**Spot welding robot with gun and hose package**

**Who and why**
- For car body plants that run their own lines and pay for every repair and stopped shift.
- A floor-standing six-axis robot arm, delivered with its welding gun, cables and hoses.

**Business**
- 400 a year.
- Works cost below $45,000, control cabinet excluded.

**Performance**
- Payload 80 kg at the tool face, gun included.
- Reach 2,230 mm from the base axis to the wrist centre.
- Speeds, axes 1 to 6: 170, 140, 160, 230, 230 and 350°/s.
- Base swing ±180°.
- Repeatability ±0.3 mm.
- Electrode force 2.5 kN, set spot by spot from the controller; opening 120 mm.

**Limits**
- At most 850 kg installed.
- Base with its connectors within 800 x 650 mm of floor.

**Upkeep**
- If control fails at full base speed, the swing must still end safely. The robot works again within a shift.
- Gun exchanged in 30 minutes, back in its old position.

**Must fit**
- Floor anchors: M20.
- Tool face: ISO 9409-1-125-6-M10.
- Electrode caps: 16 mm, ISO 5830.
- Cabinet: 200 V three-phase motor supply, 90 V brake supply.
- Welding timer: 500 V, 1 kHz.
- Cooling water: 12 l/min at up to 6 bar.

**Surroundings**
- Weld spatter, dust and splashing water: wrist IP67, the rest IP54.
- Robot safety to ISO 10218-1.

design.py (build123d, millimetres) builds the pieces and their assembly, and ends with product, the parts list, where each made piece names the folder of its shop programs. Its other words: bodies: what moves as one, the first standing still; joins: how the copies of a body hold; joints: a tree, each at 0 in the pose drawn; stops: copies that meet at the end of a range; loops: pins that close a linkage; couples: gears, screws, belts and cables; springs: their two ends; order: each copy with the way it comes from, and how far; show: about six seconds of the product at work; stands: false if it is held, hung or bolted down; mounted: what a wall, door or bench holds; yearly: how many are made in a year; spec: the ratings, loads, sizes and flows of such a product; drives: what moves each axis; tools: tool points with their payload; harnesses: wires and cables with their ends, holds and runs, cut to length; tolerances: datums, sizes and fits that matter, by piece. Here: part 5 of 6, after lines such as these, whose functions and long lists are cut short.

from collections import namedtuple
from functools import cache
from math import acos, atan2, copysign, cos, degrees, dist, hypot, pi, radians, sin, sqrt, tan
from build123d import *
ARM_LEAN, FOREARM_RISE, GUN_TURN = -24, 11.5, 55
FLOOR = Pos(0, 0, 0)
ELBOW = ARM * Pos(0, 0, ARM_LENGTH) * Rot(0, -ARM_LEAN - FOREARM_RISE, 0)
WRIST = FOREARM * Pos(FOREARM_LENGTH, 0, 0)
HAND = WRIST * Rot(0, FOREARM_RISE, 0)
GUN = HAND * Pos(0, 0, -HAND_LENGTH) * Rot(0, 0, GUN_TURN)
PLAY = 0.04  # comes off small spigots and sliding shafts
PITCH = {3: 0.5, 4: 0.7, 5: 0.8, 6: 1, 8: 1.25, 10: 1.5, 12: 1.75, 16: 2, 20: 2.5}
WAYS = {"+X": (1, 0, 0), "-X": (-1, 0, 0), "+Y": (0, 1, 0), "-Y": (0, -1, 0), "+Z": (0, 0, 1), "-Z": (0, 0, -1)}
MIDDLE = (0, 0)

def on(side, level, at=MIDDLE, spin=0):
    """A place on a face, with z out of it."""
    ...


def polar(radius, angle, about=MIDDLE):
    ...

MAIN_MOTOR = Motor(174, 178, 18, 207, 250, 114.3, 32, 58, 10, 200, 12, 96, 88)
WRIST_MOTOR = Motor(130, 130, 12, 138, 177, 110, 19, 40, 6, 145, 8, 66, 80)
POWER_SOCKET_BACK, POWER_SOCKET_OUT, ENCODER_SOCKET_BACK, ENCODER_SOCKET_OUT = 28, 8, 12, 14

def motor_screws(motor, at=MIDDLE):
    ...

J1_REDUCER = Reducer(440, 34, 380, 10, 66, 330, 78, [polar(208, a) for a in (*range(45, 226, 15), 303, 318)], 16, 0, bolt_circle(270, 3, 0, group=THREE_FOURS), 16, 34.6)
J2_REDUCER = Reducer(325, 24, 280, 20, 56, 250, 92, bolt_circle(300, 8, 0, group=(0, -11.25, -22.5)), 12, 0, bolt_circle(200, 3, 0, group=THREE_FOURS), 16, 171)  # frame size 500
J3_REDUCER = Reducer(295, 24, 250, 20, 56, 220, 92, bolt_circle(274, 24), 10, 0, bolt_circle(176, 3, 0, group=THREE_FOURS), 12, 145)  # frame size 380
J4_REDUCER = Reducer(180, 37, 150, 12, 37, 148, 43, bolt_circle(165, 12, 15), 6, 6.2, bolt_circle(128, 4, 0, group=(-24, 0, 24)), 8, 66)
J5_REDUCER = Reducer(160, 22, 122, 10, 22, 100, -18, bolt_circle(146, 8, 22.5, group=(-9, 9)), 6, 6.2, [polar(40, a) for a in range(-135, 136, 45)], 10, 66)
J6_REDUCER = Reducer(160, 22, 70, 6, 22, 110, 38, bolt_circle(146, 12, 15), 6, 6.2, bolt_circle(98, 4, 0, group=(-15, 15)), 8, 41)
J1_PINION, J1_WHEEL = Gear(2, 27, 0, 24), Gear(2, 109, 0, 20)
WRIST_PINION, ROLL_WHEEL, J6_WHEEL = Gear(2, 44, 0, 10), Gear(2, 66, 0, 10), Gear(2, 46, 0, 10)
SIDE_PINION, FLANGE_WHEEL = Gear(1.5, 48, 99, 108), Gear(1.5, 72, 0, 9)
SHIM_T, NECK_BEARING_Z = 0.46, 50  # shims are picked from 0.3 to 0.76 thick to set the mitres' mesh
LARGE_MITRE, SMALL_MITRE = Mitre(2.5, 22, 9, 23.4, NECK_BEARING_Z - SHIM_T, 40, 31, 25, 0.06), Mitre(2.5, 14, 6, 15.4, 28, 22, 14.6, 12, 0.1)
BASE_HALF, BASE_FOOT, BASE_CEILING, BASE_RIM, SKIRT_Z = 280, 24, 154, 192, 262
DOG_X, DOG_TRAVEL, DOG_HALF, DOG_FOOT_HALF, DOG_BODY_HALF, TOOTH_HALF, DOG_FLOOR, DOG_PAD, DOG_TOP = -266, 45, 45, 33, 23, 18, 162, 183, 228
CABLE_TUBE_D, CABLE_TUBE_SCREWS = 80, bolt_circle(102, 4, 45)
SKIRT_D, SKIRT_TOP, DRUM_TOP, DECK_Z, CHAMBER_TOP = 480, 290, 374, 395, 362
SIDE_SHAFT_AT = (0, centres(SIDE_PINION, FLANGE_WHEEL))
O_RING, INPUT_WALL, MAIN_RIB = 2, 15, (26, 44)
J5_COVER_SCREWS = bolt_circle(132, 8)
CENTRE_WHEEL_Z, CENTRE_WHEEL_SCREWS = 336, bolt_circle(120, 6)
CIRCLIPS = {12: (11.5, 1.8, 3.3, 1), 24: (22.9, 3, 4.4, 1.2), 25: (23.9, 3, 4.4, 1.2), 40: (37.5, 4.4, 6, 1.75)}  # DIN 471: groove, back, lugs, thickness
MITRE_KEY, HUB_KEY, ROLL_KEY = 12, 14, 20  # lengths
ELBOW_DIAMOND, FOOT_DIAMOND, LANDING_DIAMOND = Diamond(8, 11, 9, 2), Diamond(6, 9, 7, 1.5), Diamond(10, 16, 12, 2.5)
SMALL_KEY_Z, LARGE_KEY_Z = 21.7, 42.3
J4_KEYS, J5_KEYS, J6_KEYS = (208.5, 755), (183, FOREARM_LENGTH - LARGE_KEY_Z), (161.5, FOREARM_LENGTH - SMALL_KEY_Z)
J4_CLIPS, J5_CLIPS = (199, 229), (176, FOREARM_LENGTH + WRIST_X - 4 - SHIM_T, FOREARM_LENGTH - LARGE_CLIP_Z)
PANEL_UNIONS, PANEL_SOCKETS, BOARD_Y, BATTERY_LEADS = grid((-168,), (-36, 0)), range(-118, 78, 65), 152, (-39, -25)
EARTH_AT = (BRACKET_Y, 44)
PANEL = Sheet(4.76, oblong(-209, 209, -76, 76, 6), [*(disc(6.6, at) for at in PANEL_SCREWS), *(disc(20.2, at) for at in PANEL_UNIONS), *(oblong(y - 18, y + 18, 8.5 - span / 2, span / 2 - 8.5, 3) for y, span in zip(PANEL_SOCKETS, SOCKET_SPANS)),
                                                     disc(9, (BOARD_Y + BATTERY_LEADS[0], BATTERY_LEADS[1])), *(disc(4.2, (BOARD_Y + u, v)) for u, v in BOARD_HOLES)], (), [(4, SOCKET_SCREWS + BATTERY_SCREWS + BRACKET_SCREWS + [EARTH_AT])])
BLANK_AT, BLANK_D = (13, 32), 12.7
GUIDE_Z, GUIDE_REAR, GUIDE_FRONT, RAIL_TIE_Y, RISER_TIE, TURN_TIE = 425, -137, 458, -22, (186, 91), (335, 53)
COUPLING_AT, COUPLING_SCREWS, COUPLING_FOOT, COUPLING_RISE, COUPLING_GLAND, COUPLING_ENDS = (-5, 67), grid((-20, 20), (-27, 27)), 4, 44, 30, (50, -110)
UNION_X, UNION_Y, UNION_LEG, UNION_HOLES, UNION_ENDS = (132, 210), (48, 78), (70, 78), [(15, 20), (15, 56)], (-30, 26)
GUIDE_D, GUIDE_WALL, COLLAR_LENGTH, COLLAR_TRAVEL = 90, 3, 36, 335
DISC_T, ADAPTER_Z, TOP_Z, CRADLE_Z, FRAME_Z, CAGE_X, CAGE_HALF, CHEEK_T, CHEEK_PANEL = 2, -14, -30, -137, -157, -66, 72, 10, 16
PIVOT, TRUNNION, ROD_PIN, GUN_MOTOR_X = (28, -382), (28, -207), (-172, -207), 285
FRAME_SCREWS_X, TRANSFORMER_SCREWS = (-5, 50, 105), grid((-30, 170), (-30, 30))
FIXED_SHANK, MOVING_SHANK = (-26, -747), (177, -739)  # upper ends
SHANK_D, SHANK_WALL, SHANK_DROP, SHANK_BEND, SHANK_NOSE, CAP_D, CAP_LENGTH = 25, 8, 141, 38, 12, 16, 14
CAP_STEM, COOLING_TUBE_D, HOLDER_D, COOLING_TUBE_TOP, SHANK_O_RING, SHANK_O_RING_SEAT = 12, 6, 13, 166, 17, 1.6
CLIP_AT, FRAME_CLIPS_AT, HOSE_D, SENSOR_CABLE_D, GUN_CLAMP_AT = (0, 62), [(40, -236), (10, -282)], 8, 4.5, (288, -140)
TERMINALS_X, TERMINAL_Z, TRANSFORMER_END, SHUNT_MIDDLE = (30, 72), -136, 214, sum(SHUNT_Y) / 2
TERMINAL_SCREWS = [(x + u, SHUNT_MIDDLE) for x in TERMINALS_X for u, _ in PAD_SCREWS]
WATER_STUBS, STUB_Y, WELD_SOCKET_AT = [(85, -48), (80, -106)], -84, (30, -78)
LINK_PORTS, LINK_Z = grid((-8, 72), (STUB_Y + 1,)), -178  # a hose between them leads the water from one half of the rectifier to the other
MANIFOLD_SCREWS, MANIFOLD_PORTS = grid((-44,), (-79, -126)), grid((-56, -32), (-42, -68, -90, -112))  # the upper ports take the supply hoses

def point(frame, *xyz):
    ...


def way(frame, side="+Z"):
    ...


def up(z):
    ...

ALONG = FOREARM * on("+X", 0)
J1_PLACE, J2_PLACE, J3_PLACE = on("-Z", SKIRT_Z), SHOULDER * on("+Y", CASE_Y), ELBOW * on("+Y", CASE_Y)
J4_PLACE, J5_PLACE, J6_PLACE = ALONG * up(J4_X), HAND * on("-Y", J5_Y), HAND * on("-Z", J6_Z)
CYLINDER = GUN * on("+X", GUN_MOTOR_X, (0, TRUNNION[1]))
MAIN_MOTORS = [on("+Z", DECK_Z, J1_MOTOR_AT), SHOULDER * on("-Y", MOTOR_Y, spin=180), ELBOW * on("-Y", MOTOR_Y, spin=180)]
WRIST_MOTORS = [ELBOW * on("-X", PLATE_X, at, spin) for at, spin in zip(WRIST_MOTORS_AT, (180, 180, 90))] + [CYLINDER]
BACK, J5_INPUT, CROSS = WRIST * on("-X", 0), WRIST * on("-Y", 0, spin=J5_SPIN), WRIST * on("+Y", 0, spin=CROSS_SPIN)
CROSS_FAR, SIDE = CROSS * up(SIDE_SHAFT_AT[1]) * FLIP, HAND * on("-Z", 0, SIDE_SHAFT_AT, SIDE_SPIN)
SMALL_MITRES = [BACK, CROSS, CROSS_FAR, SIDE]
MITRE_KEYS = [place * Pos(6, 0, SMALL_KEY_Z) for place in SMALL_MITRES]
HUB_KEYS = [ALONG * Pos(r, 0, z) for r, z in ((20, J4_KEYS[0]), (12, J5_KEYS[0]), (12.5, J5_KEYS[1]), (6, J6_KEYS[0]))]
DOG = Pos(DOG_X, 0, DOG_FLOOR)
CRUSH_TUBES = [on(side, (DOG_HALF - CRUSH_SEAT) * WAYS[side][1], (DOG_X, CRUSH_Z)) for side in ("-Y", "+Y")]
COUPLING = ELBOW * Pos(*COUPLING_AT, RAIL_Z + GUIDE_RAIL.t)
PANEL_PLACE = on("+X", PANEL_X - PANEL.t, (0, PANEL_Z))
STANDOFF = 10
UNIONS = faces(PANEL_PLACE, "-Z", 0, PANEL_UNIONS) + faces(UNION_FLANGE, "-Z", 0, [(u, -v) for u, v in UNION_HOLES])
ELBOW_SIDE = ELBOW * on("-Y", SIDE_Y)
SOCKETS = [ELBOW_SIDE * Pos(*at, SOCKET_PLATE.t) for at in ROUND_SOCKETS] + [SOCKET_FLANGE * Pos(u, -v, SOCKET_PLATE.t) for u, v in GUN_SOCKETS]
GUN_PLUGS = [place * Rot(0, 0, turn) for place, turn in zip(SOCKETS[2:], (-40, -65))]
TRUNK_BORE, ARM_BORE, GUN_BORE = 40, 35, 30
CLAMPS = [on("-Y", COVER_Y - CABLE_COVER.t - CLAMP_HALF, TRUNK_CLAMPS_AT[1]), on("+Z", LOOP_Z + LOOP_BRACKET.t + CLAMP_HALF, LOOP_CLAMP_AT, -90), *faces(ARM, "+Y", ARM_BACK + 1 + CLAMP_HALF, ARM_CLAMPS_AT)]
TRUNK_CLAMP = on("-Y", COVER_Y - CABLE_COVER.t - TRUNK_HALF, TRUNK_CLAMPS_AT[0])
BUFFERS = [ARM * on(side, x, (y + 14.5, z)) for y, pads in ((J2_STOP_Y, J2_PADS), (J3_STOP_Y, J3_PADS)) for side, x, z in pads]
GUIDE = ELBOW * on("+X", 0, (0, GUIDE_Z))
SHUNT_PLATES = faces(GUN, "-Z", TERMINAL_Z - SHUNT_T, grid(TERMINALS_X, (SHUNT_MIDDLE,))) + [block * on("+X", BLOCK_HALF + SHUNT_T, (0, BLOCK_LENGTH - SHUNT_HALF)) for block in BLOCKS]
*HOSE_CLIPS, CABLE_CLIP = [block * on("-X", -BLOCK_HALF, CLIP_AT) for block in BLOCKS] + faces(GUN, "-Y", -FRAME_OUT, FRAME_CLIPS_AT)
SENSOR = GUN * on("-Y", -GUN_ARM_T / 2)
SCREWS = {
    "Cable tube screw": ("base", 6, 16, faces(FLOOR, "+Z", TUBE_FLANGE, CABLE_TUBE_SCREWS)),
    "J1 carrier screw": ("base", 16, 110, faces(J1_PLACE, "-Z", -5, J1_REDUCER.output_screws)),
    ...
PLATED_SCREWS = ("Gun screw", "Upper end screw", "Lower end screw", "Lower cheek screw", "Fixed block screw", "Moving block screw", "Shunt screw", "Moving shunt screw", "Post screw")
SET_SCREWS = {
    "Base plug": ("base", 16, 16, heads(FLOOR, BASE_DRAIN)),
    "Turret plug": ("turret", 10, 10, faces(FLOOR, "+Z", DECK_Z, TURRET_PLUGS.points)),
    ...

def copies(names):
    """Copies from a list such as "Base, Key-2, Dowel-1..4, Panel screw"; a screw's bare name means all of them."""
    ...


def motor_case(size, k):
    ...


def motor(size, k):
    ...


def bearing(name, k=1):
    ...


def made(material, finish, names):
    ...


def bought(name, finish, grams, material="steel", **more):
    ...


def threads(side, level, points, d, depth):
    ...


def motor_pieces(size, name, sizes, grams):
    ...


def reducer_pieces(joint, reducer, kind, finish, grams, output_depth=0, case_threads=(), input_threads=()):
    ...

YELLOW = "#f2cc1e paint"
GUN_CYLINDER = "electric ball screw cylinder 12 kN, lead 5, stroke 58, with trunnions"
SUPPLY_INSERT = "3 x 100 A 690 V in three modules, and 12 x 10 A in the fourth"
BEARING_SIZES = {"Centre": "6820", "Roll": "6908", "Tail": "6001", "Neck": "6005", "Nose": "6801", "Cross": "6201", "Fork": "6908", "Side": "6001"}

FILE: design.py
SHUNTS = "pair of laminated copper shunts 380 mm2, 450 and 400 long, 0.5 leaves, with steel pressure plates riveted to their welded ends"
PIECES = {
    **made("cast iron", "#26262a paint", "Base"),
    **made("ductile iron", YELLOW, "Turret, Lower arm, Wrist body, Tilting housing"),
    **made("aluminium A356", YELLOW, "Elbow housing, Forearm"),  # A356-T6: the foundry solution treats and ages the castings before they are milled
    **made("aluminium 6061-T6", YELLOW, "Motor plate, Wrist cover"),
    **made("steel C45", YELLOW, "Foot plate"),
    **made("steel C45", "blackened steel", "Tool flange, End washer, J5 sleeve, Cross sleeve, Side sleeve, Cable tube"),
    **made("alloy steel 42CrMo4", "blackened steel", "J4 shaft, J6 shaft, Cross shaft, Pivot pin, Rod pin, Stop block, Stop dog, Striker"),
    **made("case-hardening steel 16MnCr5", "steel", "J1 pinion, Centre wheel, J4 pinion, J5 pinion, J6 pinion, J4 wheel, J5 wheel, J6 wheel, Flange wheel, J5 shaft, Side shaft, Large mitre, Small mitre"),
    **made("steel DC01", YELLOW, "Arm cover"),
    **made("stainless steel 304", "steel", "Shim, Mitre shim, Block plate"),
    **made("mild steel S235", YELLOW, "Cable cover, Sleeve strap, Socket plate, Loop bracket, Gear cover"),
    **made("mild steel S235", "zinc steel", "Connector panel, Harness bracket, Dog keeper, Bottom cover, Hatch, Crush tube, Union bracket"),
    **made("steel DC01", "blackened steel", "Zero mark"),
    **made("acetal (POM)", "white plastic", "Cable guide, Glide liner"),
    **made("aluminium 6061-T6", "aluminium", "Guide rail"),
    **made("aluminium 6061-T6", "#1c1c20 paint", "Guide tube, Rear cap, Front cap, Trumpet post"),
    **made("spring steel", "steel", "Return spring"),
    **made("FR4", "green plastic", "Encoder board"),
    **made("aluminium 7075-T6", "aluminium", "Adapter plate, Top plate, Cradle, End plate, Frame plate, Lever plate, Rod anchor, Long spacer, Short spacer"),
    **made("aluminium 6061-T6", "aluminium", "Cheek, Trumpet bar, Stop sleeve"),
    # CuCr1Zr, which yields at 400 MPa once aged. The shanks are bent solution annealed and then aged, 3 h at 470 C; the fixed one has 164 MPa at a weld, 231 at the cylinder's peak.
    **made("copper", "copper", "Fixed arm, Moving arm, Terminal block, Electrode shank"),
    **made("phenolic laminate", "#8a6a3a plastic", "Insulating disc, Tool bush, Arm insulator, Fixed inlay, Moving inlay"),
    **made("alloy steel 42CrMo4", "blackened steel", "Long shear bush, Short shear bush"),
    **made("brass C360", "brass", "Tube holder"),
    **motor_pieces("Main", "AC servo motor 200 V 5.5 kW, 30 N m and 36 A at stall, 4000 rpm at most, with 90 V brake and absolute encoder", MAIN_MOTOR, (17500, 6500, 4200, 350, 450)),
    **motor_pieces("Small", "AC servo motor 200 V 2 kW, 8 N m and 9.7 A at stall, 4000 rpm at most, with 90 V brake and absolute encoder", WRIST_MOTOR, (5600, 1900, 1500, 350, 250)),
    **reducer_pieces("J1", J1_REDUCER, "hollow cycloidal reducer 3100 N m", "blackened steel", (27000, 48000, 4000), case_threads=threads("-Z", 0, [(u, -v) for u, v in J1_REDUCER.case_screws], 16, 34),
                     input_threads=threads("+Z", CENTRE_WHEEL_Z, CENTRE_WHEEL_SCREWS, 6, 12)),
    **reducer_pieces("J2", J2_REDUCER, "cycloidal reducer 4900 N m", YELLOW, (24000, 27000, 700), 30),
    **reducer_pieces("J3", J3_REDUCER, "cycloidal reducer 3720 N m", YELLOW, (18500, 20500, 700), 30),
    **reducer_pieces("J4", J4_REDUCER, "hollow cycloidal reducer 600 N m", "black paint", (3500, 4700, 550), 14),
    **reducer_pieces("J5", J5_REDUCER, "flat cycloidal reducer 420 N m", "black paint", (2000, 2200, 220), case_threads=threads("+Z", J5_REDUCER.flange, J5_COVER_SCREWS, 4, 10)),
    **reducer_pieces("J6", J6_REDUCER, "flat cycloidal reducer 245 N m", "black paint", (2700, 1500, 70), 13),
    **{name: {"bought": f"ISO4762 M{d}x{length}", "finish": "zinc steel" if name in PLATED_SCREWS else "blackened steel"} for name, (_, d, length, _) in SCREWS.items()},
    **{name: {"bought": f"ISO4026 M{d}x{length}", "finish": "blackened steel"} for name, (_, d, length, _) in SET_SCREWS.items()},
    **{f"{name} bearing {part}": {"bought": f"BEARING {size}"} for name, size in BEARING_SIZES.items() for part in ("inner", "outer")},
    **{f"Centre bearing {part}": bought("ball bearing 6820, 100 x 125 x 13", "steel", 155) for part in ("inner", "outer")},
    **{f"{name} bearing {part}": bought("ball bearing 6908, 40 x 62 x 12", "steel", 56) for name in ("Roll", "Fork") for part in ("inner", "outer")},
    **{f"Circlip {d}": bought(f"circlip DIN 471 {d}", "blackened steel", round(d * d / 270, 1), "spring steel", flexible=True) for d in CIRCLIPS},
    **{name: bought(f"radial lip seal {size}", "black rubber", grams, "rubber FKM")
       for name, size, grams in (("Tube seal", "80 x 100 x 10", 45), ("Pinion seal", "60 x 80 x 10", 35), ("Input seal", "48 x 70 x 10", 30), ("Shaft seal", "40 x 56 x 8", 16), ("Cross seal", "42 x 62 x 7", 18),
                                 ("Needle seal", "25 x 32 x 4", 3), ("Neck seal", "25 x 42 x 7", 10), ("Rib seal", "17 x 28 x 7", 5))},
    "Tube O-ring": {"bought": f"ORING {CABLE_TUBE_D - 3.5}x{O_RING}"},
    "Earth lock washer": bought("serrated lock washer DIN 6798 A 4.3", "zinc steel", 0.2),
    "Bore circlip": bought("circlip DIN 472 62", "blackened steel", 11, "spring steel", flexible=True),
    "Needle bearing": bought("drawn cup needle bearing HK2512", "steel", 21),
    "Steady bearing": bought("drawn cup needle bearing HK1214-2RS, sealed and greased for life", "steel", 11),
    **{f"{name} key": bought(f"parallel key DIN 6885 B 4 x 4 x {length}", "steel", length / 8) for name, length in (("Mitre", MITRE_KEY), ("Hub", HUB_KEY), ("Roll", ROLL_KEY))},
    "Pinion washer": bought("thick washer DIN 6340, 8.4 x 23 x 4", "blackened steel", 11),
    "Tool washer": bought("hardened small washer ISO 7092, 10.5 x 18 x 1.6", "zinc steel", 2),
    "Ceramic washer": bought("zirconia insulating washer 10.5 x 20 x 2, ground", "white plastic", 3, "ceramic"),
    "Conical washer": bought("conical washer DIN 6796 8, 2.6 high when free, tightened flat", "zinc steel", 3, "spring steel"),
    "Shank pin": bought("dog point set screw ISO 4028 M6 x 10", "steel", 1.4, threads=[{"male": True, "d": 6, "pitch": PITCH[6], "from": [0, 0, 0], "to": [0, 0, -7]}]),
    "Cheek dowel": bought("dowel pin with M5 pulling thread ISO 8735, 8 x 20", "steel", 6),
    "Landing dowel": {"bought": "ISO2338 10x28"},
    "Striker dowel": {"bought": "ISO2338 16x30"},
    "Dowel": {"bought": "ISO2338 8x20"},
    **{name: bought(f"diamond dowel pin, hardened and ground, shank {pin.d} s6 x {pin.shank}, head {pin.d - PLAY:g} x {pin.head}, lands {pin.land} wide", "steel", grams)
       for name, pin, grams in (("Diamond dowel", ELBOW_DIAMOND, 6.6), ("Foot diamond dowel", FOOT_DIAMOND, 3), ("Landing diamond dowel", LANDING_DIAMOND, 14.7))},
    "Foot dowel": {"bought": "ISO2338 6x16"},
    "Tool dowel": bought("zirconia dowel pin 10 x 24", "white plastic", 11, "ceramic"),
    "Standoff": {"bought": f"STANDOFF M3x{STANDOFF}"},
    "Nut": {"bought": "ISO4032 M12"},
    "Clamp nut": {"bought": "ISO4032 M6"},
    "Washer": bought("large washer ISO 7093, 13 x 37 x 3", "zinc steel", 22),
    "Shank O-ring": {"bought": f"ORING {SHANK_O_RING}x{O_RING}"},
    **{f"{kind} cooling tube": bought(f"PTFE tube 6 x 4, {length} long", "white plastic", round(length / 30), "PTFE", flexible=True) for kind, length in (("Long", 284), ("Short", 244))},
    "Buffer": bought("buffer pad 26 x 38 x 6", "black rubber", 7, "rubber NBR"),
    "Power socket": bought("heavy-duty modular bulkhead socket, size 24 B, 10 x 70 A in five modules, and 6 x 16 A in the sixth, earth on its frame", "grey paint", 420, "aluminium"),
    "Wrist socket": bought("heavy-duty modular bulkhead socket, size 16 B, 24 x 16 A in four modules, earth on its frame", "grey paint", 280, "aluminium"),
    "Water union": bought("bulkhead push-in water union M20 for 12.7 hose, swivelling, 16 bar", "chrome", 95, "brass", threads=[{"male": True, "d": 20, "pitch": 1.5, "from": [0, 0, 0], "to": [0, 0, -16]}]),
    "Blanking plug": bought(f"blanking plug for a {BLANK_D} hole", "white plastic", 2, "PP"),
    "Supply socket": bought(f"heavy-duty modular bulkhead socket, size 16 B, {SUPPLY_INSERT}", "grey paint", 320, "aluminium"),
    "Coupling socket": bought(f"heavy-duty modular surface socket with gland, {SUPPLY_INSERT}", "black paint", 420, "aluminium"),
    "Coupling plug": bought(f"heavy-duty modular hood plug with gland, {SUPPLY_INSERT}", "black paint", 380, "aluminium"),
    "Signal socket": bought("heavy-duty bulkhead socket, size 10 B, 24 x 10 A", "grey paint", 190, "aluminium"),
    "Battery box": bought("panel battery box with four D cells, 6 V", "black plastic", 690, "ABS"),
    "Round socket": bought("round bulkhead feed-through M20, 8 pins, 400 V 14 A, IP67", "chrome", 35, "brass", threads=[{"male": True, "d": 20, "pitch": 1.5, "from": [0, 0, 0], "to": [0, 0, -16]}]),
    "Socket nut": bought("lock nut M20 x 1.5", "chrome", 7, "brass", threads=[{"male": False, "d": 20, "pitch": 1.5, "from": [0, 0, 0], "to": [0, 0, 5]}]),
    "Gun plug": bought("angled hood plug, 8 pins, 400 V 14 A", "grey paint", 90, "zinc"),
    "Trunk clamp": bought(f"block clamp half DIN 3015, {TRUNK_BORE} bore", "black plastic", 22, "PP"),
    "Cable clamp": bought(f"block clamp half DIN 3015, {ARM_BORE} bore", "black plastic", 18, "PP"),
    "Gun clamp": bought(f"block clamp half DIN 3015, {GUN_BORE} bore", "black plastic", 19, "PP"),
    "Spring collar": bought("conduit spring collar, 44 bore", "black plastic", 120, "PA6"),
    "Trumpet clamp": bought("conduit holder with trumpet, 44 bore", "black plastic", 190, "PA6", threads=threads("-Z", 0, [MIDDLE], 10, 24)),
    "Trumpet": bought("conduit holder with trumpet, 44 bore", "#d0403c plastic", 170, "PA6"),
    "Wear ring": bought("conduit wear ring, 44 bore", "#747c86 plastic", 45, "PA6"),
    "Hose clip": bought("twin hose clip, 8 bore", "black plastic", 6, "PP"),
    "Cable clip": bought("twin cable clip, 4.5 bore", "black plastic", 7, "PP"),
    "Sensor": bought("laser distance sensor 24 V 2 W", "#ecd840 plastic", 90, "ABS"),
    "Sensor hood": bought("laser distance sensor 24 V 2 W", "black plastic", 20, "ABS"),
    "Bush": bought("flanged bronze bush 25 x 30 x 12", "bronze", 24, "bronze"),
    "Transformer": bought("water-cooled welding transformer with rectifier and thermostat, 500 V 1 kHz, 60 kVA", "#a8a49c paint", 19000,
                          threads=threads("-Z", CRADLE_Z, TRANSFORMER_SCREWS, 8, 16) + threads("-Z", TERMINAL_Z, TERMINAL_SCREWS, 8, 18)
                          + threads("+X", TRANSFORMER_END, MANIFOLD_SCREWS, 6, 14) + threads("-Z", LINK_Z, LINK_PORTS, 10, 11) + [thread for x, z in WATER_STUBS for thread in threads("+X", x + 9, [(STUB_Y, z)], 10, 11)]),
    "Manifold": bought("water manifold, flow and return, 2 x 4 push-in ports, with flow switch", "aluminium", 330, "aluminium"),
    "Cylinder housing": bought(GUN_CYLINDER, "aluminium", 4200, "aluminium", threads=threads("+Z", 0, motor_screws(WRIST_MOTOR), 8, 18)),
    "Cylinder rod": bought(GUN_CYLINDER, "chrome", 1200),
    "Ball screw": bought(GUN_CYLINDER, "steel", 1300),
    "Electrode cap": bought("male electrode cap ISO 5830, 16 mm dome", "copper", 21, "copper"),
    "Fixed shunt": bought(SHUNTS, "copper", 1560, "copper"),
    "Moving shunt": bought(SHUNTS, "copper", 1410, "copper", flexible=True),
    "Shunt plate": bought(SHUNTS, "steel", 55, "stainless steel"),
    **{f"{kind} fitting": bought(f"push-in water fitting M10, {kind.lower()}", "chrome", 28, "brass", threads=[{"male": True, "d": 10, "pitch": 1.5, "from": [0, 0, 0], "to": [0, 0, -8]}]) for kind in ("Elbow", "Straight")},
}

BODIES = {
    "base": "Base, J1 carrier, Centre bearing outer-1, Cable tube, Tube O-ring, Connector panel, Power socket, Signal socket, Battery box, Standoff-1..4, Encoder board, Harness bracket, Earth lock washer, "
            "Supply socket, Wrist socket, Water union-1..2, Socket nut-5..6, Dog keeper-1..2, Bottom cover, Glide liner, Hatch, Cable guide-1..2",
    "turret": f"Turret, Stop block, Striker, Striker dowel-1..2, J1 case, J1 O-ring, J2 case, J2 O-ring, {motor_case('Main', '1..2')}, Centre bearing outer-2, Tube seal, Pinion seal, Input seal-1, Cable cover, Loop bracket, Trunk clamp-1..2, Cable clamp-1..2, Cable clamp-5..6, Clamp nut-1..4",
    "lower arm": "Lower arm, J2 carrier, J3 carrier, Buffer-1..4, Zero mark-1, Arm cover, Cable clamp-3..4, Cable clamp-7..8",
    "elbow": f"Elbow housing, Motor plate, Forearm, J3 case, J3 O-ring, J4 case, J4 O-ring, {motor_case('Main', 3)}, {motor_case('Small', '1..3')}, Input seal-2, Shaft seal-1..2, Bore circlip, Roll bearing outer, Tail bearing outer, Dowel-1..2, Diamond dowel-1..2, "
             "Sleeve strap, Socket plate, Round socket-1..4, Socket nut-1..4, Gun plug-1..2, Guide rail, Guide tube, Rear cap, Front cap, Stop sleeve, Trumpet clamp-1, Trumpet-1, Wear ring-1..3, Coupling socket, Coupling plug, "
             "Union bracket, Water union-3..4, Socket nut-7..8, Blanking plug, Zero mark-2",
    "wrist": "Wrist body, J4 carrier, J5 carrier, J5 sleeve, Cross sleeve, Neck bearing outer-1..2, Cross bearing outer-1..2, Fork bearing inner, Shim-1, Dowel-3, Neck seal, Rib seal",
    "hand": "Tilting housing, Wrist cover, Gear cover, Foot plate, Foot dowel, Foot diamond dowel, J5 case, J5 O-ring, J6 case, J6 O-ring, Side sleeve, Side bearing outer-1..2, Fork bearing outer, Shim-2, Cross seal, Wear ring-4..5",
    "gun": "Tool flange, J6 carrier, Tool dowel, Insulating disc, Top plate, Cradle, End plate, Cheek-1..2, Transformer, Manifold, Frame plate-1..2, Rod anchor, Fixed arm, Long spacer-1..8, Nut-1..4, Pivot pin, Rod pin, Circlip 12-5, "
           "Circlip 25-3, Electrode shank-1, Electrode cap-1, Terminal block-1, Fixed shunt, Moving shunt, Elbow fitting-1..2, Straight fitting-1..4, Trumpet bar, Trumpet post, Trumpet clamp-2, Trumpet-2, "
           "Gun clamp-1..2, Hose clip-1, Hose clip-3, Cable clip, Sensor, Sensor hood, Long shear bush-1..4, Washer-1..8, Shank O-ring-1, Tube holder-1, Long cooling tube, "
           "Tool bush-1..6, Tool washer-1..6, Ceramic washer-1..6, Adapter plate, Landing dowel, Landing diamond dowel, Cheek dowel-1..6, Arm insulator-1..8, Shank pin-1, "
           "Fixed inlay, Block plate-1, Shunt plate-1..3, Conical washer-1..2, Conical washer-5..10",
    "gun lever": "Lever plate-1..2, Bush-1..4, Moving arm, Short spacer-1..4, Nut-5..6, Electrode shank-2, Electrode cap-2, Terminal block-2, Elbow fitting-3..4, Hose clip-2, "
                 "Short shear bush-1..2, Washer-9..12, Shank O-ring-2, Tube holder-2, Short cooling tube, Arm insulator-9..12, Shank pin-2, "
                 "Moving inlay, Block plate-2, Shunt plate-4, Conical washer-3..4, Conical washer-11..12",
    "gun rod": "Cylinder rod",
    "gun cylinder": f"Cylinder housing, {motor_case('Small', 4)}",
    "gun rotor": "Small rotor-4, Ball screw",
    "J1 centre": "J1 input gear, Centre wheel, Centre bearing inner-1..2",
    "J1 rotor": "Main rotor-1, J1 pinion, End washer",
    "J2 rotor": "Main rotor-2, J2 input gear",
    "J3 rotor": "Main rotor-3, J3 input gear",
    "J4 shaft": "J4 shaft, J4 wheel, J4 input gear, Hub key-1, Roll key, Circlip 40-1..2, Roll bearing inner, Needle bearing, Needle seal",
    "J5 wheel": "J5 wheel",
    "J6 wheel": "J6 wheel",
    "cross mitre": "Small mitre-2",
    "J5 shaft": "J5 shaft, Large mitre-1, Hub key-2..3, Circlip 24, Circlip 25-1..2, Neck bearing inner-1..2, Nose bearing outer, Steady bearing, Mitre shim-1..2",
    "J6 shaft": "J6 shaft, Small mitre-1, Mitre key-1, Hub key-4, Circlip 12-1, Circlip 12-6, Nose bearing inner, Tail bearing inner",
    "J5 input": "J5 input gear, Large mitre-2, Mitre shim-3",
    "cross shaft": "Cross shaft, Small mitre-3, Mitre key-2..3, Circlip 12-2..3, Cross bearing inner-1..2",
    "side shaft": "Side shaft, Small mitre-4, Mitre key-4, Circlip 12-4, Side bearing inner-1..2",
    "J6 input": "J6 input gear, Flange wheel",
    **{f"J{3 + k} rotor": f"Small rotor-{k}, J{3 + k} pinion, Pinion washer-{k}" for k in (1, 2, 3)},
    "conduit collar": "Spring collar, Return spring",
    "stop dog": "Stop dog, Crush tube-1..2",
}


def hinge(name, carrier, moves, frame, side="+Z", limits=None, **more):
    return {"name": name, "type": "hinge", "on": carrier, "moves": moves, "at": point(frame), "axis": way(frame, side), **({"range": limits} if limits else {}), **more}


def spindle(name, carrier, frame, side="+Z"):
    return hinge(name, carrier, name, frame, side)


def couple(follows, drive, ratio, pair, **more):
    return {"follows": follows, "drive": drive, "ratio": ratio, "between": copies(pair), **more}


def others_held(axis):
    return {f"J{k}": 0 for k in range(1, 7) if k != axis}


def closing():
    """The lever's angle and the cylinder's stroke at which the two caps touch."""
    reach = SHANK_BEND + SHANK_NOSE + CAP_LENGTH - CAP_D / 2
    a, b = ((x + side * reach - PIVOT[0], z - SHANK_DROP - PIVOT[1]) for (x, z), side in ((FIXED_SHANK, 1), (MOVING_SHANK, -1)))
    angle = degrees(atan2(b[1], b[0]) - atan2(a[1], a[0]) - acos((hypot(*a) ** 2 + hypot(*b) ** 2 - CAP_D ** 2) / (2 * hypot(*a) * hypot(*b))))
    return angle, dist(polar(dist(PIVOT, TRUNNION), 90 - angle, PIVOT), ROD_PIN) - dist(TRUNNION, ROD_PIN)


GUN_SHUT, GUN_OPEN = round(closing()[1] - 0.02, 2), -24
ELBOW_ANGLE, HAND_ANGLE = FOREARM_RISE + ARM_LEAN, -90 - FOREARM_RISE
# Each axis has its whole range; the controller bars the poses in which forearm, gun or conduit would reach another link
JOINTS = [
    hinge("J1", "base", "turret", up(SKIRT_Z), "+Z", [-180, 180]),
    hinge("J2", "turret", "lower arm", J2_PLACE, "+Z", [-90 - ARM_LEAN, 155 - ARM_LEAN]),
    hinge("J3", "lower arm", "elbow", J3_PLACE, "-Z", [-180 - ELBOW_ANGLE, 180 - ELBOW_ANGLE]),
    hinge("J4", "elbow", "wrist", J4_PLACE, "+Z", [-360, 360], after=others_held(4)),
    hinge("J5", "wrist", "hand", J5_PLACE, "+Z", [-125 - HAND_ANGLE, 125 - HAND_ANGLE], after=others_held(5)),
    hinge("J6", "hand", "gun", J6_PLACE, "-Z", [-360 - GUN_TURN, 360 - GUN_TURN], after=others_held(6)),
    spindle("J1 centre", "turret", up(CHAMBER_TOP)),
    spindle("J1 rotor", "turret", MAIN_MOTORS[0]),
    spindle("J2 rotor", "turret", MAIN_MOTORS[1], "-Z"),
    spindle("J3 rotor", "elbow", MAIN_MOTORS[2], "-Z"),
    spindle("J4 shaft", "elbow", ALONG * up(J4_CLIPS[1] - 6)),
    spindle("J5 wheel", "elbow", ALONG * up(J5_KEYS[0])),
    spindle("J6 wheel", "elbow", ALONG * up(J6_KEYS[0])),
    spindle("J5 shaft", "wrist", BACK * up(NECK_BEARING_Z), "-Z"),
    spindle("J6 shaft", "wrist", BACK * up(SMALL_MITRE.back), "-Z"),
    spindle("cross mitre", "wrist", CROSS * up(SMALL_KEY_Z)),
    *[spindle(f"J{4 + k} rotor", "elbow", place, "-Z") for k, place in enumerate(WRIST_MOTORS[:3])],
    spindle("J5 input", "hand", J5_PLACE),
    spindle("cross shaft", "hand", CROSS * up(SIDE_SHAFT_AT[1] / 2)),
    spindle("side shaft", "hand", SIDE * up(60)),
    spindle("J6 input", "hand", J6_PLACE),
    hinge("gun pivot", "gun", "gun lever", GUN * on("+Y", 0, PIVOT), "+Z", [-8, round(closing()[0], 2)]),
    hinge("rod pin", "gun", "gun rod", GUN * on("+Y", 0, ROD_PIN), "+Z", [-1, 2]),
    hinge("gun stroke", "gun rod", "gun cylinder", CYLINDER * up(-300), "+Z", [GUN_OPEN, GUN_SHUT], type="slide"),
    spindle("gun rotor", "gun cylinder", CYLINDER),
    hinge("conduit feed", "elbow", "conduit collar", GUIDE * up(GUIDE_REAR), "+Z", [0, COLLAR_TRAVEL], type="slide"),
    hinge("stop dog", "base", "stop dog", DOG, "+Y", [-DOG_TRAVEL, DOG_TRAVEL], type="slide"),
]

COUPLES = [
    couple("J1 centre", "J1", J1_REDUCER.ratio, "J1 input gear, J1 carrier", unit=True),
    couple("J1 rotor", "J1 centre", -J1_WHEEL.teeth / J1_PINION.teeth, "J1 pinion, Centre wheel"),
    couple("J2 rotor", "J2", J2_REDUCER.ratio, "J2 input gear, J2 carrier", unit=True),
    couple("J3 rotor", "J3", J3_REDUCER.ratio, "J3 input gear, J3 carrier", unit=True),
    couple("J4 shaft", "J4", J4_REDUCER.ratio, "J4 input gear, J4 carrier", unit=True),
    couple("J4 rotor", "J4 shaft", -ROLL_WHEEL.teeth / WRIST_PINION.teeth, "J4 pinion, J4 wheel"),
    couple("J5 input", "J5", -J5_REDUCER.ratio - 1, "J5 input gear, J5 carrier", unit=True),
    couple("J5 shaft", "J5 input", J5_REDUCER.ratio / (J5_REDUCER.ratio + 1), "Large mitre-1, Large mitre-2"),  # 1 to 1, seen from the wrist body
    couple("J5 rotor", "J5 wheel", -ROLL_WHEEL.teeth / WRIST_PINION.teeth, "J5 pinion, J5 wheel"),
    couple("J6 input", "J6", -J6_REDUCER.ratio, "J6 input gear, J6 carrier", unit=True),
    couple("side shaft", "J6 input", -FLANGE_WHEEL.teeth / SIDE_PINION.teeth, "Side shaft, Flange wheel"),
    couple("cross shaft", "side shaft", 1, "Small mitre-3, Small mitre-4"),
    couple("J6 shaft", "cross mitre", 1, "Small mitre-1, Small mitre-2"),
    couple("J6 rotor", "J6 wheel", -J6_WHEEL.teeth / WRIST_PINION.teeth, "J6 pinion, J6 wheel"),
    couple("gun rotor", "gun stroke", 360 / 5, "Ball screw, Cylinder rod", unit=True),
]
# Each of three keys joins a gear to a shaft on the next link: so J4 adds to the turns of the J5 and J6 motors, and J5 to those of the J6 motor.
LOOPS = [{"between": bodies, "at": point(place), "axis": way(place)} for *bodies, place in (
    ("gun cylinder", "gun lever", GUN * on("+Y", 0, TRUNNION)), ("J5 wheel", "J5 shaft", HUB_KEYS[1]), ("J6 wheel", "J6 shaft", HUB_KEYS[3]), ("cross mitre", "cross shaft", MITRE_KEYS[1]))]


def joins(how, *pairs):
    return [[copy, copies(host)[0], how] for host, guests in pairs for copy in copies(guests)]


# Rolling bearings, lip seals, dowels and flanged bushes have their nominal sizes; the grip lies in their tolerances and their seats'
# The gun plugs and the coupling plug latch on their sockets, and the return spring's end coil grips the collar
JOINS = joins("press",
              ("J1 carrier", "Centre bearing outer-1"), ("J1 input gear", "Centre bearing inner-1..2"), ("Connector panel", "Standoff-1..4"), ("Cable tube", "Cable guide-1..2"),
              ("Turret", "Tube seal, Pinion seal, Input seal-1"), ("Elbow housing", "Input seal-2, Shaft seal-1, Roll bearing outer, Dowel-1..2, Diamond dowel-1..2"),
              ("Forearm", "Shaft seal-2"), ("J4 shaft", "Needle bearing, Needle seal"), ("J5 shaft", "Neck bearing inner-1..2, Nose bearing outer, Steady bearing"), ("J6 shaft", "Tail bearing inner"),
              ("Wrist body", "Dowel-3"), ("Cradle", "Cheek dowel-1..4"), ("Top plate", "Cheek dowel-5..6, Landing dowel, Landing diamond dowel"), ("Coupling socket", "Coupling plug"), ("Striker", "Striker dowel-1..2"), ("Socket plate", "Blanking plug"),
              ("J5 sleeve", "Neck bearing outer-1..2, Neck seal"), ("Cross sleeve", "Cross bearing outer-1..2, Fork bearing inner, Rib seal"), ("Side sleeve", "Side bearing outer-1..2"), ("Tilting housing", "Cross seal, Fork bearing outer, Foot dowel, Foot diamond dowel"),
              ("Tool flange", "Tool dowel"), ("Lever plate-1", "Bush-1..2"), ("Lever plate-2", "Bush-3..4"),
              ("Electrode shank-1", "Electrode cap-1"), ("Electrode shank-2", "Electrode cap-2"), ("Round socket-3", "Gun plug-1"), ("Round socket-4", "Gun plug-2"),
              ("Side shaft", "Side bearing inner-1..2"), ("Cross shaft", "Cross bearing inner-1..2"), ("Spring collar", "Return spring"),
              ("Fixed arm", "Tube holder-1"), ("Moving arm", "Tube holder-2"), ("Tube holder-1", "Long cooling tube"), ("Tube holder-2", "Short cooling tube"),
              )
JOINS += joins("glue",
               ("J4 shaft", "J4 wheel"), ("J5 shaft", "Large mitre-1"), ("J5 input gear", "Large mitre-2"), ("J6 shaft", "Small mitre-1"), ("Cross shaft", "Small mitre-3"), ("Side shaft", "Small mitre-4"), ("J6 input gear", "Flange wheel"),
               ("Lower arm", "Buffer-1..4, Zero mark-1"), ("Elbow housing", "Zero mark-2"), ("Stop dog", "Crush tube-1..2"), ("Front cap", "Stop sleeve"), ("Fixed arm", "Fixed inlay"), ("Moving arm", "Moving inlay")) + joins("snap", ("Pivot pin", "Circlip 25-3"))


def put(names, frame=None, side="+Z", travel=60):
    return {"put": [names] if names[0] == "@" else copies(names), **({"from": way(frame, side), "travel": travel} if frame else {})}


def led(names, frame, *moves):
    """A step that comes in by several straight moves, given from its place outward."""
    return {**put(names), "path": [list(Vector(point(frame, *move)) - Vector(point(frame))) for move in moves]}


def drive(*names, clear=25):
    """Steps for whole sets of screws, one for each way that they point."""
    steps = {}
    for name in names:
        _, _, length, places = (SCREWS | SET_SCREWS)[name]
        for copy, place in zip(copies(name), places):
            steps.setdefault((name, *way(place)), {"put": [], "from": way(place), "travel": length + clear})["put"].append(copy)
    return list(steps.values())


def group(name, *steps):
    return {"group": name, "steps": list(steps)}


def reducer_group(joint, place, with_input=False):
    return group(f"{joint} reducer", put(f"{joint} case, {joint} carrier" + f", {joint} input gear" * with_input), put(f"{joint} O-ring", place, "-Z", 60))


def mitre_steps(k):
    place = SMALL_MITRES[k - 1]
    return [put(f"Mitre key-{k}", place, "+X", 30), put(f"Small mitre-{k}", place, "-Z", 30), put(f"Circlip 12-{k}", place, "-Z", 20)]


ORDER = [
    put("Base"), put("Glide liner", FLOOR, "-Z"), put("Bottom cover", FLOOR, "-Z"), *drive("Bottom cover screw", "Base plug"),
    group("dog", put("Stop dog"), *[put(f"Crush tube-{k + 1}", place) for k, place in enumerate(CRUSH_TUBES)]), put("@dog", FLOOR), put("Dog keeper-1..2", FLOOR), *drive("Keeper screw"),
    group("cable tube", put("Cable tube"), put("Tube O-ring", FLOOR, "-Z", 20), put("Cable guide-1", FLOOR, "-Z"), put("Cable guide-2", FLOOR)), put("@cable tube", FLOOR), *drive("Cable tube screw"),
    reducer_group("J1", J1_PLACE), put("@J1 reducer", FLOOR, "+Z", 240), *drive("J1 carrier screw"),
    put(bearing("Centre", 1), FLOOR, "+Z", 200), put("J1 input gear", FLOOR, "+Z", 200), put("Centre wheel", FLOOR, "+Z", 90), *drive("Centre wheel screw"), put(bearing("Centre", 2), FLOOR),
    group("striker", put("Striker"), put("Striker dowel-1..2", FLOOR)),
    group("turret", put("Turret"), put("Stop block", FLOOR, "-Z"), put("@striker", FLOOR, "-Z"), *drive("Stop block screw", "Striker screw")),
    put("@turret", FLOOR, "+Z", 170), *drive("Turret screw", "Turret plug", "J2 outlet plug"), put("Tube seal, Pinion seal", FLOOR), put("Input seal-1", FLOOR, "-Y", 160),
    group("J1 motor", put(motor("Main", 1)), put("J1 pinion", FLOOR, "-Z"), put("End washer", FLOOR, "-Z"), *drive("J1 pinion screw")),
    put("Cable cover, Loop bracket", FLOOR), *drive("Cable cover screw", "Loop bracket screw"),
    reducer_group("J2", J2_PLACE), put("@J2 reducer", J2_PLACE), *drive("J2 case screw"),
    group("lower arm", put("Lower arm"), *[put(f"Buffer-{k + 1}", place) for k, place in enumerate(BUFFERS)], put("Zero mark-1", FLOOR, "-Y"), *drive("Arm plug")), put("@lower arm", FLOOR, "+Y", 160), *drive("Shoulder screw"),
    group("J2 motor", put(motor("Main", 2)), put("J2 input gear", FLOOR, "+Y"), *drive("J2 input screw")), put("@J2 motor", FLOOR, "-Y", 300), *drive("J2 motor screw"),
    group("J5 tube", put("J5 shaft"), put("Steady bearing", BACK, "+Z", 210)),
    group("J5 cartridge", put("J5 sleeve"), put("Neck seal", ALONG), put(bearing("Neck", 1), ALONG), put(bearing("Neck", 2), BACK), put("@J5 tube", BACK, "+Z", 180), put("Mitre shim-1", BACK, "+Z", 670), put("Circlip 25-1", BACK, "+Z", 670),
          put("Mitre shim-2", ALONG), put("Hub key-3", BACK, "+X"), put("Large mitre-1", ALONG), put("Circlip 25-2", ALONG), put("J6 shaft", ALONG, "+Z", 860), put(bearing("Nose"), ALONG),
          led("Mitre key-1", BACK, (3, 0, 0), (0, 0, -30)), *mitre_steps(1)[1:]),
    group("cross cartridge", put("Cross sleeve"), put(bearing("Cross", 1), CROSS, "-Z"), put("Rib seal", CROSS), put("Cross shaft", CROSS), put(bearing("Cross", 2), CROSS), *mitre_steps(2),
          led("Mitre key-3", CROSS, (3, 0, 0), (0, 0, 30)), *mitre_steps(3)[1:]),
    group("side cartridge", put("Side sleeve"), put(bearing("Side", 1), SIDE, "-Z"), put(bearing("Side", 2), SIDE), put("Side shaft", SIDE, "+Z", 100), *mitre_steps(4)),
    group("J5 drive", *reducer_group("J5", J5_PLACE, True)["steps"], put("Mitre shim-3", J5_PLACE, "-Z"), put("Large mitre-2", J5_PLACE, "-Z")),
    group("J6 drive", *reducer_group("J6", J6_PLACE, True)["steps"], put("Foot plate", HAND), *drive("J6 case screw", "J6 outlet plug"), put("Flange wheel", HAND)),
    group("wrist", put("Wrist body"), *drive("J5 outlet plug"), put("@J5 cartridge", BACK, "+Z", 200)),
    group("J4 shaft", put("J4 shaft"), put("Needle seal", BACK), put("Needle bearing", BACK), put("Circlip 40-2", BACK)),
    reducer_group("J3", J3_PLACE), reducer_group("J4", J4_PLACE, True),
    group("J3 motor", put(motor("Main", 3)), put("J3 input gear", FLOOR, "+Y"), *drive("J3 input screw")),
    *[group(f"J{3 + k} motor", put(motor("Small", k)), put(f"J{3 + k} pinion", ALONG), put(f"Pinion washer-{k}", ALONG), *drive(f"J{3 + k} pinion screw")) for k in (1, 2, 3)],
    group("elbow", put("Elbow housing"), put("Input seal-2, Zero mark-2", FLOOR, "-Y"), put("@J3 reducer", J3_PLACE), *drive("J3 case screw", "Elbow plug", "J3 outlet plug"), put("Dowel-1, Diamond dowel-1", ALONG), put("Dowel-2, Diamond dowel-2", BACK), put(bearing("Roll"), BACK, "+Z", 90),
          put("Bore circlip", BACK, "+Z", 90)),
    put("@elbow", FLOOR, "-Y", 120), *drive("Elbow screw"), put("@J3 motor", FLOOR, "-Y", 200), *drive("J3 motor screw"),
    put("@J4 shaft", ALONG, "+Z", 100), put("Shaft seal-1", ALONG, "+Z", 560), led("Hub key-1", ALONG, (4, 0, 0), (0, 0, -70)), put("J4 wheel", BACK, "+Z", 80), put("Circlip 40-1", BACK),
    put("Forearm", ALONG, "+Z", 520), *drive("Forearm screw", "Forearm plug"), put("Shaft seal-2", ALONG, "+Z", 80), led("Roll key", ALONG, (4, 0, 0), (0, 0, 50)),
    put("@J4 reducer", ALONG), *drive("J4 case screw"), put("@wrist", ALONG, "+Z", 700),
    *drive("Wrist screw"), group("tilting housing", put("Tilting housing"), put("Foot dowel, Foot diamond dowel", SIDE)),
    put("@tilting housing", WRIST, "+X", 160), put("Dowel-3", J5_PLACE), put("@J5 drive", J5_PLACE), *drive("J5 case screw", "J5 carrier screw"), put("Wrist cover", J5_PLACE), *drive("Wrist cover screw", "Cover plug"),
    put("Shim-1", CROSS, "+Z", 110), put("@cross cartridge", CROSS, "+Z", 130), *drive("Cross sleeve screw"), put("Cross seal", CROSS, "+Z", 90), put(bearing("Fork"), CROSS, "+Z", 90),
    put("Shim-2", SIDE), put("@side cartridge", SIDE, "+Z", 120), *drive("Side sleeve screw"), put("Gear cover", CROSS), *drive("Gear cover screw", "J6 inlet plug"),
    put("@J6 drive", SIDE), *drive("Foot screw"), put("Tool flange", SIDE), *drive("Flange screw"), put("Tool dowel", SIDE),
    led("Hub key-2", ALONG, (4, 0, 0), (0, 0, -60)), put("J5 wheel", BACK), put("Circlip 24", BACK), put("Circlip 12-6", BACK), led("Hub key-4", ALONG, (4, 0, 0), (0, 0, -40)), put("J6 wheel", BACK), put(bearing("Tail"), BACK),
    put("Motor plate", BACK, "+Z", 20), *drive("Motor plate screw"), *[put(f"@J{k} motor", BACK, "+Z", 70) for k in (4, 5, 6)], *drive("Wrist motor screw"),
    group("socket plate", put("Socket plate"), put("Round socket-1..2", SOCKETS[0]), put("Socket nut-1..2", SOCKETS[0], "-Z", 20), put("Round socket-3..4, Blanking plug", SOCKETS[2]), put("Socket nut-3..4", SOCKETS[2], "-Z", 16)),
    put("@socket plate", ELBOW_SIDE, "+Z", 100), put("Sleeve strap", ELBOW_SIDE), *drive("Bracket screw"),
    group("panel", put("Connector panel"), put("Standoff-1..4", FLOOR, "-X"), put("Encoder board", FLOOR, "+X"), *drive("Board screw"), put("Power socket, Wrist socket, Supply socket, Signal socket, Battery box", FLOOR, "-X", 80), *drive("Socket screw"),
          put("Water union-1..2", FLOOR, "-X"), put("Socket nut-5..6", FLOOR, "+X"), put("Harness bracket, Earth lock washer", FLOOR, "+X"), *drive("Harness bracket screw", "Earth screw")),
    put("Guide rail", ELBOW), *drive("Rail screw"), put("Coupling socket", ELBOW), put("Union bracket", ELBOW), *drive("Coupling screw", "Union bracket screw"),
    put("Water union-3..4", BACK, "+Z", 31), put("Socket nut-7..8", ALONG, "+Z", 40),
    put("Trunk clamp-1", TRUNK_CLAMP, "+Z", 30), *[put(f"Cable clamp-{k + 1}", place) for k, place in enumerate(CLAMPS)],
    put("@panel", FLOOR, "-X", 180), put("Hatch", FLOOR, "+X"), *drive("Panel screw", "Hatch screw"),
    put("Trunk clamp-2", TRUNK_CLAMP, "+Z", 30), *[put(f"Cable clamp-{k + 5}", place) for k, place in enumerate(CLAMPS)],
    *drive("Trunk clamp screw", "Cover clamp screw", "Loop clamp screw", "Arm clamp screw"), put("Clamp nut-1..4", FLOOR, "+Y", 20), put("@J1 motor", FLOOR, "+Z", 100), *drive("J1 motor screw", clear=MAIN_MOTOR.length),
    put("Arm cover", FLOOR, "+Y", 80), *drive("Arm cover screw"),
    group("adapter", put("Adapter plate"), put("Trumpet bar", GUN), *drive("Bar screw")), put("Insulating disc", SIDE), put("@adapter", SIDE),
    put("Tool bush-1..6", SIDE), put("Ceramic washer-1..6", SIDE), put("Tool washer-1..6", SIDE), *drive("Tool screw"),
    group("cylinder", put("Cylinder housing, Cylinder rod, Ball screw"), put(motor("Small", 4), CYLINDER, "+Z", 70), *drive("Gun motor screw")),
    group("near lever", put("Lever plate-1"), put("Bush-1..2", GUN, "-Y")), group("far lever", put("Lever plate-2"), put("Bush-3..4", GUN, "+Y")),
    *[group(name.lower(), put(name), put(f"Arm insulator-{4 * k + 1}..{4 * k + 2}", GUN, "-Y"), put(f"Arm insulator-{4 * k + 3}..{4 * k + 4}", GUN, "+Y")) for k, name in enumerate(("Fixed arm", "Rod anchor", "Moving arm"))],
    group("lever", put("@far lever"), put("Short spacer-3..4", GUN, "-Y"), put("@moving arm", GUN, "-Y"), put("Short spacer-1..2", GUN, "-Y"), put("@cylinder", GUN, "-Y"), put("@near lever", GUN, "-Y"),
          put("Short shear bush-1..2", GUN, "-Y", 120), put("Washer-9..10", GUN, "-Y"), *drive("Lever bolt"), put("Washer-11..12", GUN, "+Y"), put("Nut-5..6", GUN, "+Y")),
    group("anchor", put("@rod anchor"), put("Long spacer-3..4", GUN, "-Y"), put("Long spacer-7..8", GUN, "+Y")),
    group("fixed jaw", put("@fixed arm"), put("Long spacer-1..2", GUN, "-Y"), put("Long spacer-5..6", GUN, "+Y")),
    group("top plate", put("Top plate"), put("Landing dowel, Landing diamond dowel", GUN)),
    group("gun", put("Cradle"), put("Frame plate-1..2", GUN, "-Z"), *drive("Frame screw"), put("Transformer", GUN), *drive("Transformer screw"), put("Manifold", GUN, "+X"), *drive("Manifold screw"),
          put("Straight fitting-1..2", GUN, "+X", 20), put("Straight fitting-3..4", GUN, "-Z", 20), put("@lever", GUN, "-Z", 300), put("Pivot pin", GUN, "-Y", 160), put("Circlip 25-3", GUN, "+Y"), put("@anchor", GUN, "-X", 200), put("@fixed jaw", GUN, "-Z"),
          put("Long shear bush-1..4", GUN, "-Y", 160), put("Washer-1..4", GUN, "-Y"), *drive("Frame bolt"), put("Washer-5..8", GUN, "+Y"), put("Nut-1..4", GUN, "+Y"),
          put("Rod pin", GUN, "-Y", 80), put("Circlip 12-5", GUN, "+Y"), put("Tube holder-1..2", GUN, "-Z", 180), put("Long cooling tube, Short cooling tube", GUN, "-Z", 180), put("Shank O-ring-1..2", GUN, "-Z", 100),
          put("Electrode shank-1..2", GUN, "-Z", 100), put("Shank pin-1..2", GUN, "-Y"), *drive("Fixed pinch screw", "Moving pinch screw"), put("Electrode cap-1", GUN, "+X", 15), put("Electrode cap-2", GUN, "-X", 15), put("Elbow fitting-1..4", GUN, "-Y"),
          put("End plate", GUN, "-X"), put("Cheek-1..2", GUN, "+Z", 160), put("Cheek dowel-1..2", GUN, "-Y"), put("Cheek dowel-3..4", GUN, "+Y"), *drive("Lower cheek screw", "Lower end screw"),
          put("@top plate", GUN), put("Cheek dowel-5..6", GUN), *drive("Upper cheek screw", "Upper end screw"), put("Fixed inlay, Moving inlay", GUN, "-Y"),
          put("Terminal block-1..2", GUN, "-Y"), put("Block plate-1..2", GUN, "-Y"), put("Conical washer-1..4", GUN, "-Y"), *drive("Fixed block screw", "Moving block screw"), put("Fixed shunt, Moving shunt, Shunt plate-1..4", GUN, "-Y"),
          *[put(f"Conical washer-{2 * k + 5}..{2 * k + 6}", place, "+Z", 30) for k, place in enumerate(SHUNT_PLATES)], *drive("Shunt screw", "Moving shunt screw", clear=5),
          *[put(f"Hose clip-{k + 1}", place) for k, place in enumerate(HOSE_CLIPS)], put("Cable clip", CABLE_CLIP), put("Sensor, Sensor hood", SENSOR),
          *drive("Fixed clip screw", "Frame clip screw", "Moving clip screw", "Sensor screw")),
    put("@gun", SIDE), *[led(f"Gun screw-{which}", GUN, (0, 0, 30), aside) for which, aside in (("1..2", (-130, 0, 0)), (3, (0, -130, 0)), (4, (0, 130, 0)))],
    put("Trumpet post", GUN), put("Trumpet clamp-2, Trumpet-2", GUN), *drive("Front trumpet screw", "Post screw"),
    put("Trumpet clamp-1, Trumpet-1", ELBOW), *drive("Rear trumpet screw"),
    group("front cap", put("Front cap"), put("Stop sleeve", BACK)),
    group("guide", put("Rear cap"), put("Guide tube", ALONG), put("Spring collar", ALONG, "+Z", 620), put("Return spring", ALONG, "+Z", 620), put("@front cap", ALONG, "+Z", 400), *drive("Guide tube screw")),
    put("@guide", ELBOW), *drive("Guide cap screw"), put("Gun plug-1..2", SOCKETS[2]), led("Coupling plug", ELBOW, (-16, 0, 0), (0, 0, 100)), put("Wear ring-1..5", ELBOW, "+Z", 120),
    put("Gun clamp-1", GUN, "+X"), put("Gun clamp-2", GUN, "+Z", 25), *drive("Gun clamp screw"),
]


# ---------------------------------------------------------------- wiring and cooling water
# The controller stands in a cabinet of its own; its two-channel stop circuit cuts both the drive and the brake supply.
#   200 V three-phase, one servo amplifier a motor: power socket - two 4 mm2 cores a phase, crimped in one 70 A contact, to J1, J2, J3 (36 A at rated torque, 90 A for a second);
#       wrist socket - 1.5 mm2 to J4, J5, J6 and the gun (9.7 A, 24 A for a second); the amplifiers trip on overload
#   90 V DC, brake output, 0.4 A a brake: two 0.5 mm2 cores beside each motor's
#   5 V DC, servo card, 0.3 A an encoder: signal socket - encoder board - 8 x 0.22 screened, two cores a pole and a twisted pair for the data; each screen is earthed through the board
#   6 V DC, four D cells, 1 mA: battery box - fuse and diode on the encoder board - one core of each encoder's cable
#   24 V DC, input card, 0.1 A: supply socket - coupling on the guide rail - edge sensor, transformer thermostat and flow switch; either of the last two stops the welding timer
#   500 V 1 kHz, welding timer, 38 A mean: supply socket - 16 mm2 a pole - coupling - transformer
#   12 l/min of water: unions on the panel - hoses of 9.5 bore - unions on the guide rail - manifold; they lose 1.7 bar, and enter no electrical housing
# The motors' power runs as loose, greased, fine-stranded cores in sleeves, in which cores, cables and hoses slide past each other.
# The trunk, 40 across, fills 42% of the cable guides' bore. It takes J1's turn over 1.33 m, at 135 degrees a metre: its coil winds and unwinds on the glide liner, and the length above it twists
AXES = ("J1", "J2", "J3", "J4", "J5", "J6", "GUN")
ENCODER_PINS = {axis: ("+5V", "0V", "+5V", "0V", "VBAT", "SCREEN", f"{axis}_RD", f"{axis}_XRD") for axis in AXES}
SIGNAL_PINS = ("+5V", "0V") * 3 + tuple(net for pins in ENCODER_PINS.values() for net in pins[6:]) + ("SCREEN",) * 2
WELD_CORES = (("WELD_U", "black", 16, 1, 38), ("WELD_V", "brown", 16, 1, 38), ("PE", "green-yellow", 16, 1, 0))
INPUT_CORES = {"sensor": (("+24V", "4", "1", "brown", 0.1), ("24V_0V", "5", "3", "blue", 0.1), ("EDGE", "6", "4", "black", 0.02)),
               "thermostat": (("+24V", "7", "1", "brown", 0.02), ("COOL", "8", "4", "black", 0.02)), "flow switch": (("+24V", "9", "1", "brown", 0.02), ("FLOW", "10", "4", "black", 0.02))}
BRANCH_HOSE, SUPPLY_HOSE = (HOSE_D, 5), (12.7, 9.5)
INPUT_CABLE_D = {2: 4.2, 3: SENSOR_CABLE_D, 7: 5.9}
CONDUIT = "conduit 33"


def end(copy, by, place, **more):
    row = list(Vector(way(place)).cross(Vector(more["exit"]))) if "exit" in more else way(place, "+X")
    return {"on": copy, "by": by, "at": point(place), "out": way(place), "row": row, **more}


def hold(place, along="+Z", **how):
    return {"at": point(place), "along": way(place, along), **how}


def led_by(frame, *points):
    return [point(frame, *p) for p in points]


def motor_ends(axis, size, k, exits, **more):
    sizes, place = (MAIN_MOTOR, MAIN_MOTORS[k - 1]) if size == "Main" else (WRIST_MOTOR, WRIST_MOTORS[k - 1])
    power = place * on("+X", sizes.square / 2 + POWER_SOCKET_OUT, (0, sizes.body - POWER_SOCKET_BACK))
    encoder = place * on("+X", sizes.head / 2 + ENCODER_SOCKET_OUT, (0, sizes.length - ENCODER_SOCKET_BACK))
    return {f"{axis} power": end(f"{size} stator-{k}", "M40 6" if size == "Main" else "M17 6", power, exit=exits[0], keyed="by the length of its branch", **more),
            f"{axis} encoder": end(f"{size} motor cap-{k}", "M12 8", encoder, exit=exits[1], keyed="by the length of its branch", **more)}


def motor_cores(axis):
    """Net, colour, section, cores side by side and the amps in each."""
    section, count, amps = (4, 2, 18) if axis in AXES[:3] else (1.5, 1, 9.7)
    phases = [(f"{axis}_{phase}", colour, section, count, amps) for phase, colour in zip("UVW", ("brown", "black", "grey"))]
    return [*phases, ("PE", "green-yellow", section, count, 0), (f"{axis}_BK+", "red", 0.5, 1, 0.4), (f"{axis}_BK-", "white", 0.5, 1, 0.4)]


def loose_cores(cores, start, finish, first_pin=1):
    return [[net, f"{start}.{first_pin + k}", f"{finish}.{k + 1}", f"{section} mm2 {colour} PTFE flex 600 V", amps] for k, (net, colour, section, count, amps) in enumerate(cores) for _ in range(count)]


def encoder_cable(axis, start, jacket="black"):
    cores = zip(ENCODER_PINS[axis], ("red", "black", "pink", "brown", "orange", "grey", "white", "blue"), (0.15, 0.15, 0.15, 0.15, 0.01, 0, 0.02, 0.02))
    return {"kind": f"8x0.22 screened twisted pair torsion robot cable, {jacket}", "d": 6.6, "from": start, "to": f"{axis} encoder", "cores": [[net, str(k + 1), str(k + 1), colour, load] for k, (net, colour, load) in enumerate(cores)]}


def input_cable(start, finish, cores):
    return {"kind": f"{len(cores)}x0.25 torsion robot cable 600 V", "d": INPUT_CABLE_D[len(cores)], "from": start, "to": finish, "cores": [list(core) for core in cores]}


def hose(start, finish, colour="red", size=BRANCH_HOSE):
    return {"kind": f"PU hose {size[0]}x{size[1]}, {colour}", "d": size[0], "from": start, "to": finish}


def manifold_port(k):
    return end("Manifold-1", "fitting", GUN * on("+X", TRANSFORMER_END + 30, MANIFOLD_PORTS[k]))


def clipped(k, side):
    return hold(HOSE_CLIPS[k - 1] * Pos(0, 10 * side, 8), "+X", by=f"Hose clip-{k}")


def water(name, port, fitting, mouth, via, colour="red", **holds):
    """A hose from the manifold; via: its free lengths, its clips, and points in the gun's frame."""
    return {"name": name, "after": "Sensor screw-2", "ends": {"manifold": manifold_port(port), "fitting": end(fitting, "fitting", mouth)}, "holds": holds,
            "runs": [["manifold", *(point(GUN, *step) if isinstance(step, tuple) else step for step in via), "fitting"]], "cables": [hose("manifold", "fitting", colour)]}


def sleeved(*via, cover="grey sleeve"):
    return {"via": list(via), "cover": cover}


def panel_end(k, pins, socket, amps, **more):
    return end("Connector panel-1", f"heavy-duty {pins}", PANEL_PLACE * Pos(PANEL_SOCKETS[k - 1], 0, 12) * Rot(0, 0, 90), drawn=socket, amps=amps, **more)


def coupling_end(k, host, half):
    return end(host, "heavy-duty 12", COUPLING * on(("+X", "-X")[k], COUPLING_ENDS[k], (0, COUPLING_RISE)), drawn=half, amps=100)


def union_ends(name, first, side, **more):
    return {f"{name} {use}": end(f"Water union-{k}", "fitting", UNIONS[k - 1] * on(side, UNION_ENDS[side == "+Z"]), **more) for k, use in enumerate(("flow", "return"), first)}


def gun_plug_end(k):
    return end(f"Round socket-{k + 2}", "M17 8", GUN_PLUGS[k - 1] * on("-X", -34, (0, 56)), drawn=f"Gun plug-{k}", keyed="by the coding of its insert")


BELOW = way(ELBOW, "-Z")
# The power socket's contacts of both sizes and the earth terminals of its frame are numbered through as one insert
# A hold that names no piece is a tied branch point, which its stiff cables carry
# The harness is laid from the top: motor plugs and coupling stay above J1, and only its tail goes down the cable tube, with bare crimp contacts, hose ends and the small board plugs.
# The contacts are then clicked into the panel's modules, from which a release tool frees them again
ARM_HARNESS = {
    "name": "Arm", "after": "Cable clamp-4",
    "ends": {"supply": panel_end(1, 12, "Supply socket-1", 100, fitted_in_place=True), "coupling": coupling_end(0, "Guide rail-1", "Coupling socket-1"),
             **union_ends("base", 1, "-Z", after="@panel"), **union_ends("elbow", 3, "-Z"),
             "power": panel_end(2, 19, "Power socket-1", 70, fitted_in_place=True), "wrist power": panel_end(3, 24, "Wrist socket-1", 16, fitted_in_place=True, keyed="by its size"),
             "earth": end("Earth screw-1", "ring M4", PANEL_PLACE * Pos(*EARTH_AT, PANEL.t + 0.5) * on("-Y", 0), row=way(PANEL_PLACE)),
             **{f"{axis} board": {"board": "Encoder board-1", "ref": f"J{k + 2}", "keyed": "by the axis number on its sleeve"} for k, axis in enumerate(AXES)},
             **motor_ends("J1", "Main", 1, (WAYS["+Y"], WAYS["+Y"])), **motor_ends("J2", "Main", 2, (WAYS["+Z"], WAYS["+Z"])), **motor_ends("J3", "Main", 3, (BELOW, BELOW)),
             **motor_ends("J4", "Small", 1, (BELOW, BELOW)), **motor_ends("J5", "Small", 2, (way(ELBOW, (1, 0, -2)), way(ELBOW, (-1, 0, -2)))), **motor_ends("J6", "Small", 3, (way(ELBOW, "-X"), way(ELBOW, "-X"))),
             **{f"GUN {use}": end(f"Round socket-{k + 3}", "M17 8", SOCKETS[k + 2] * on("-Z", -16), exit=WAYS["+Y"], keyed="by the coding of its insert") for k, use in enumerate(("power", "encoder"))}},
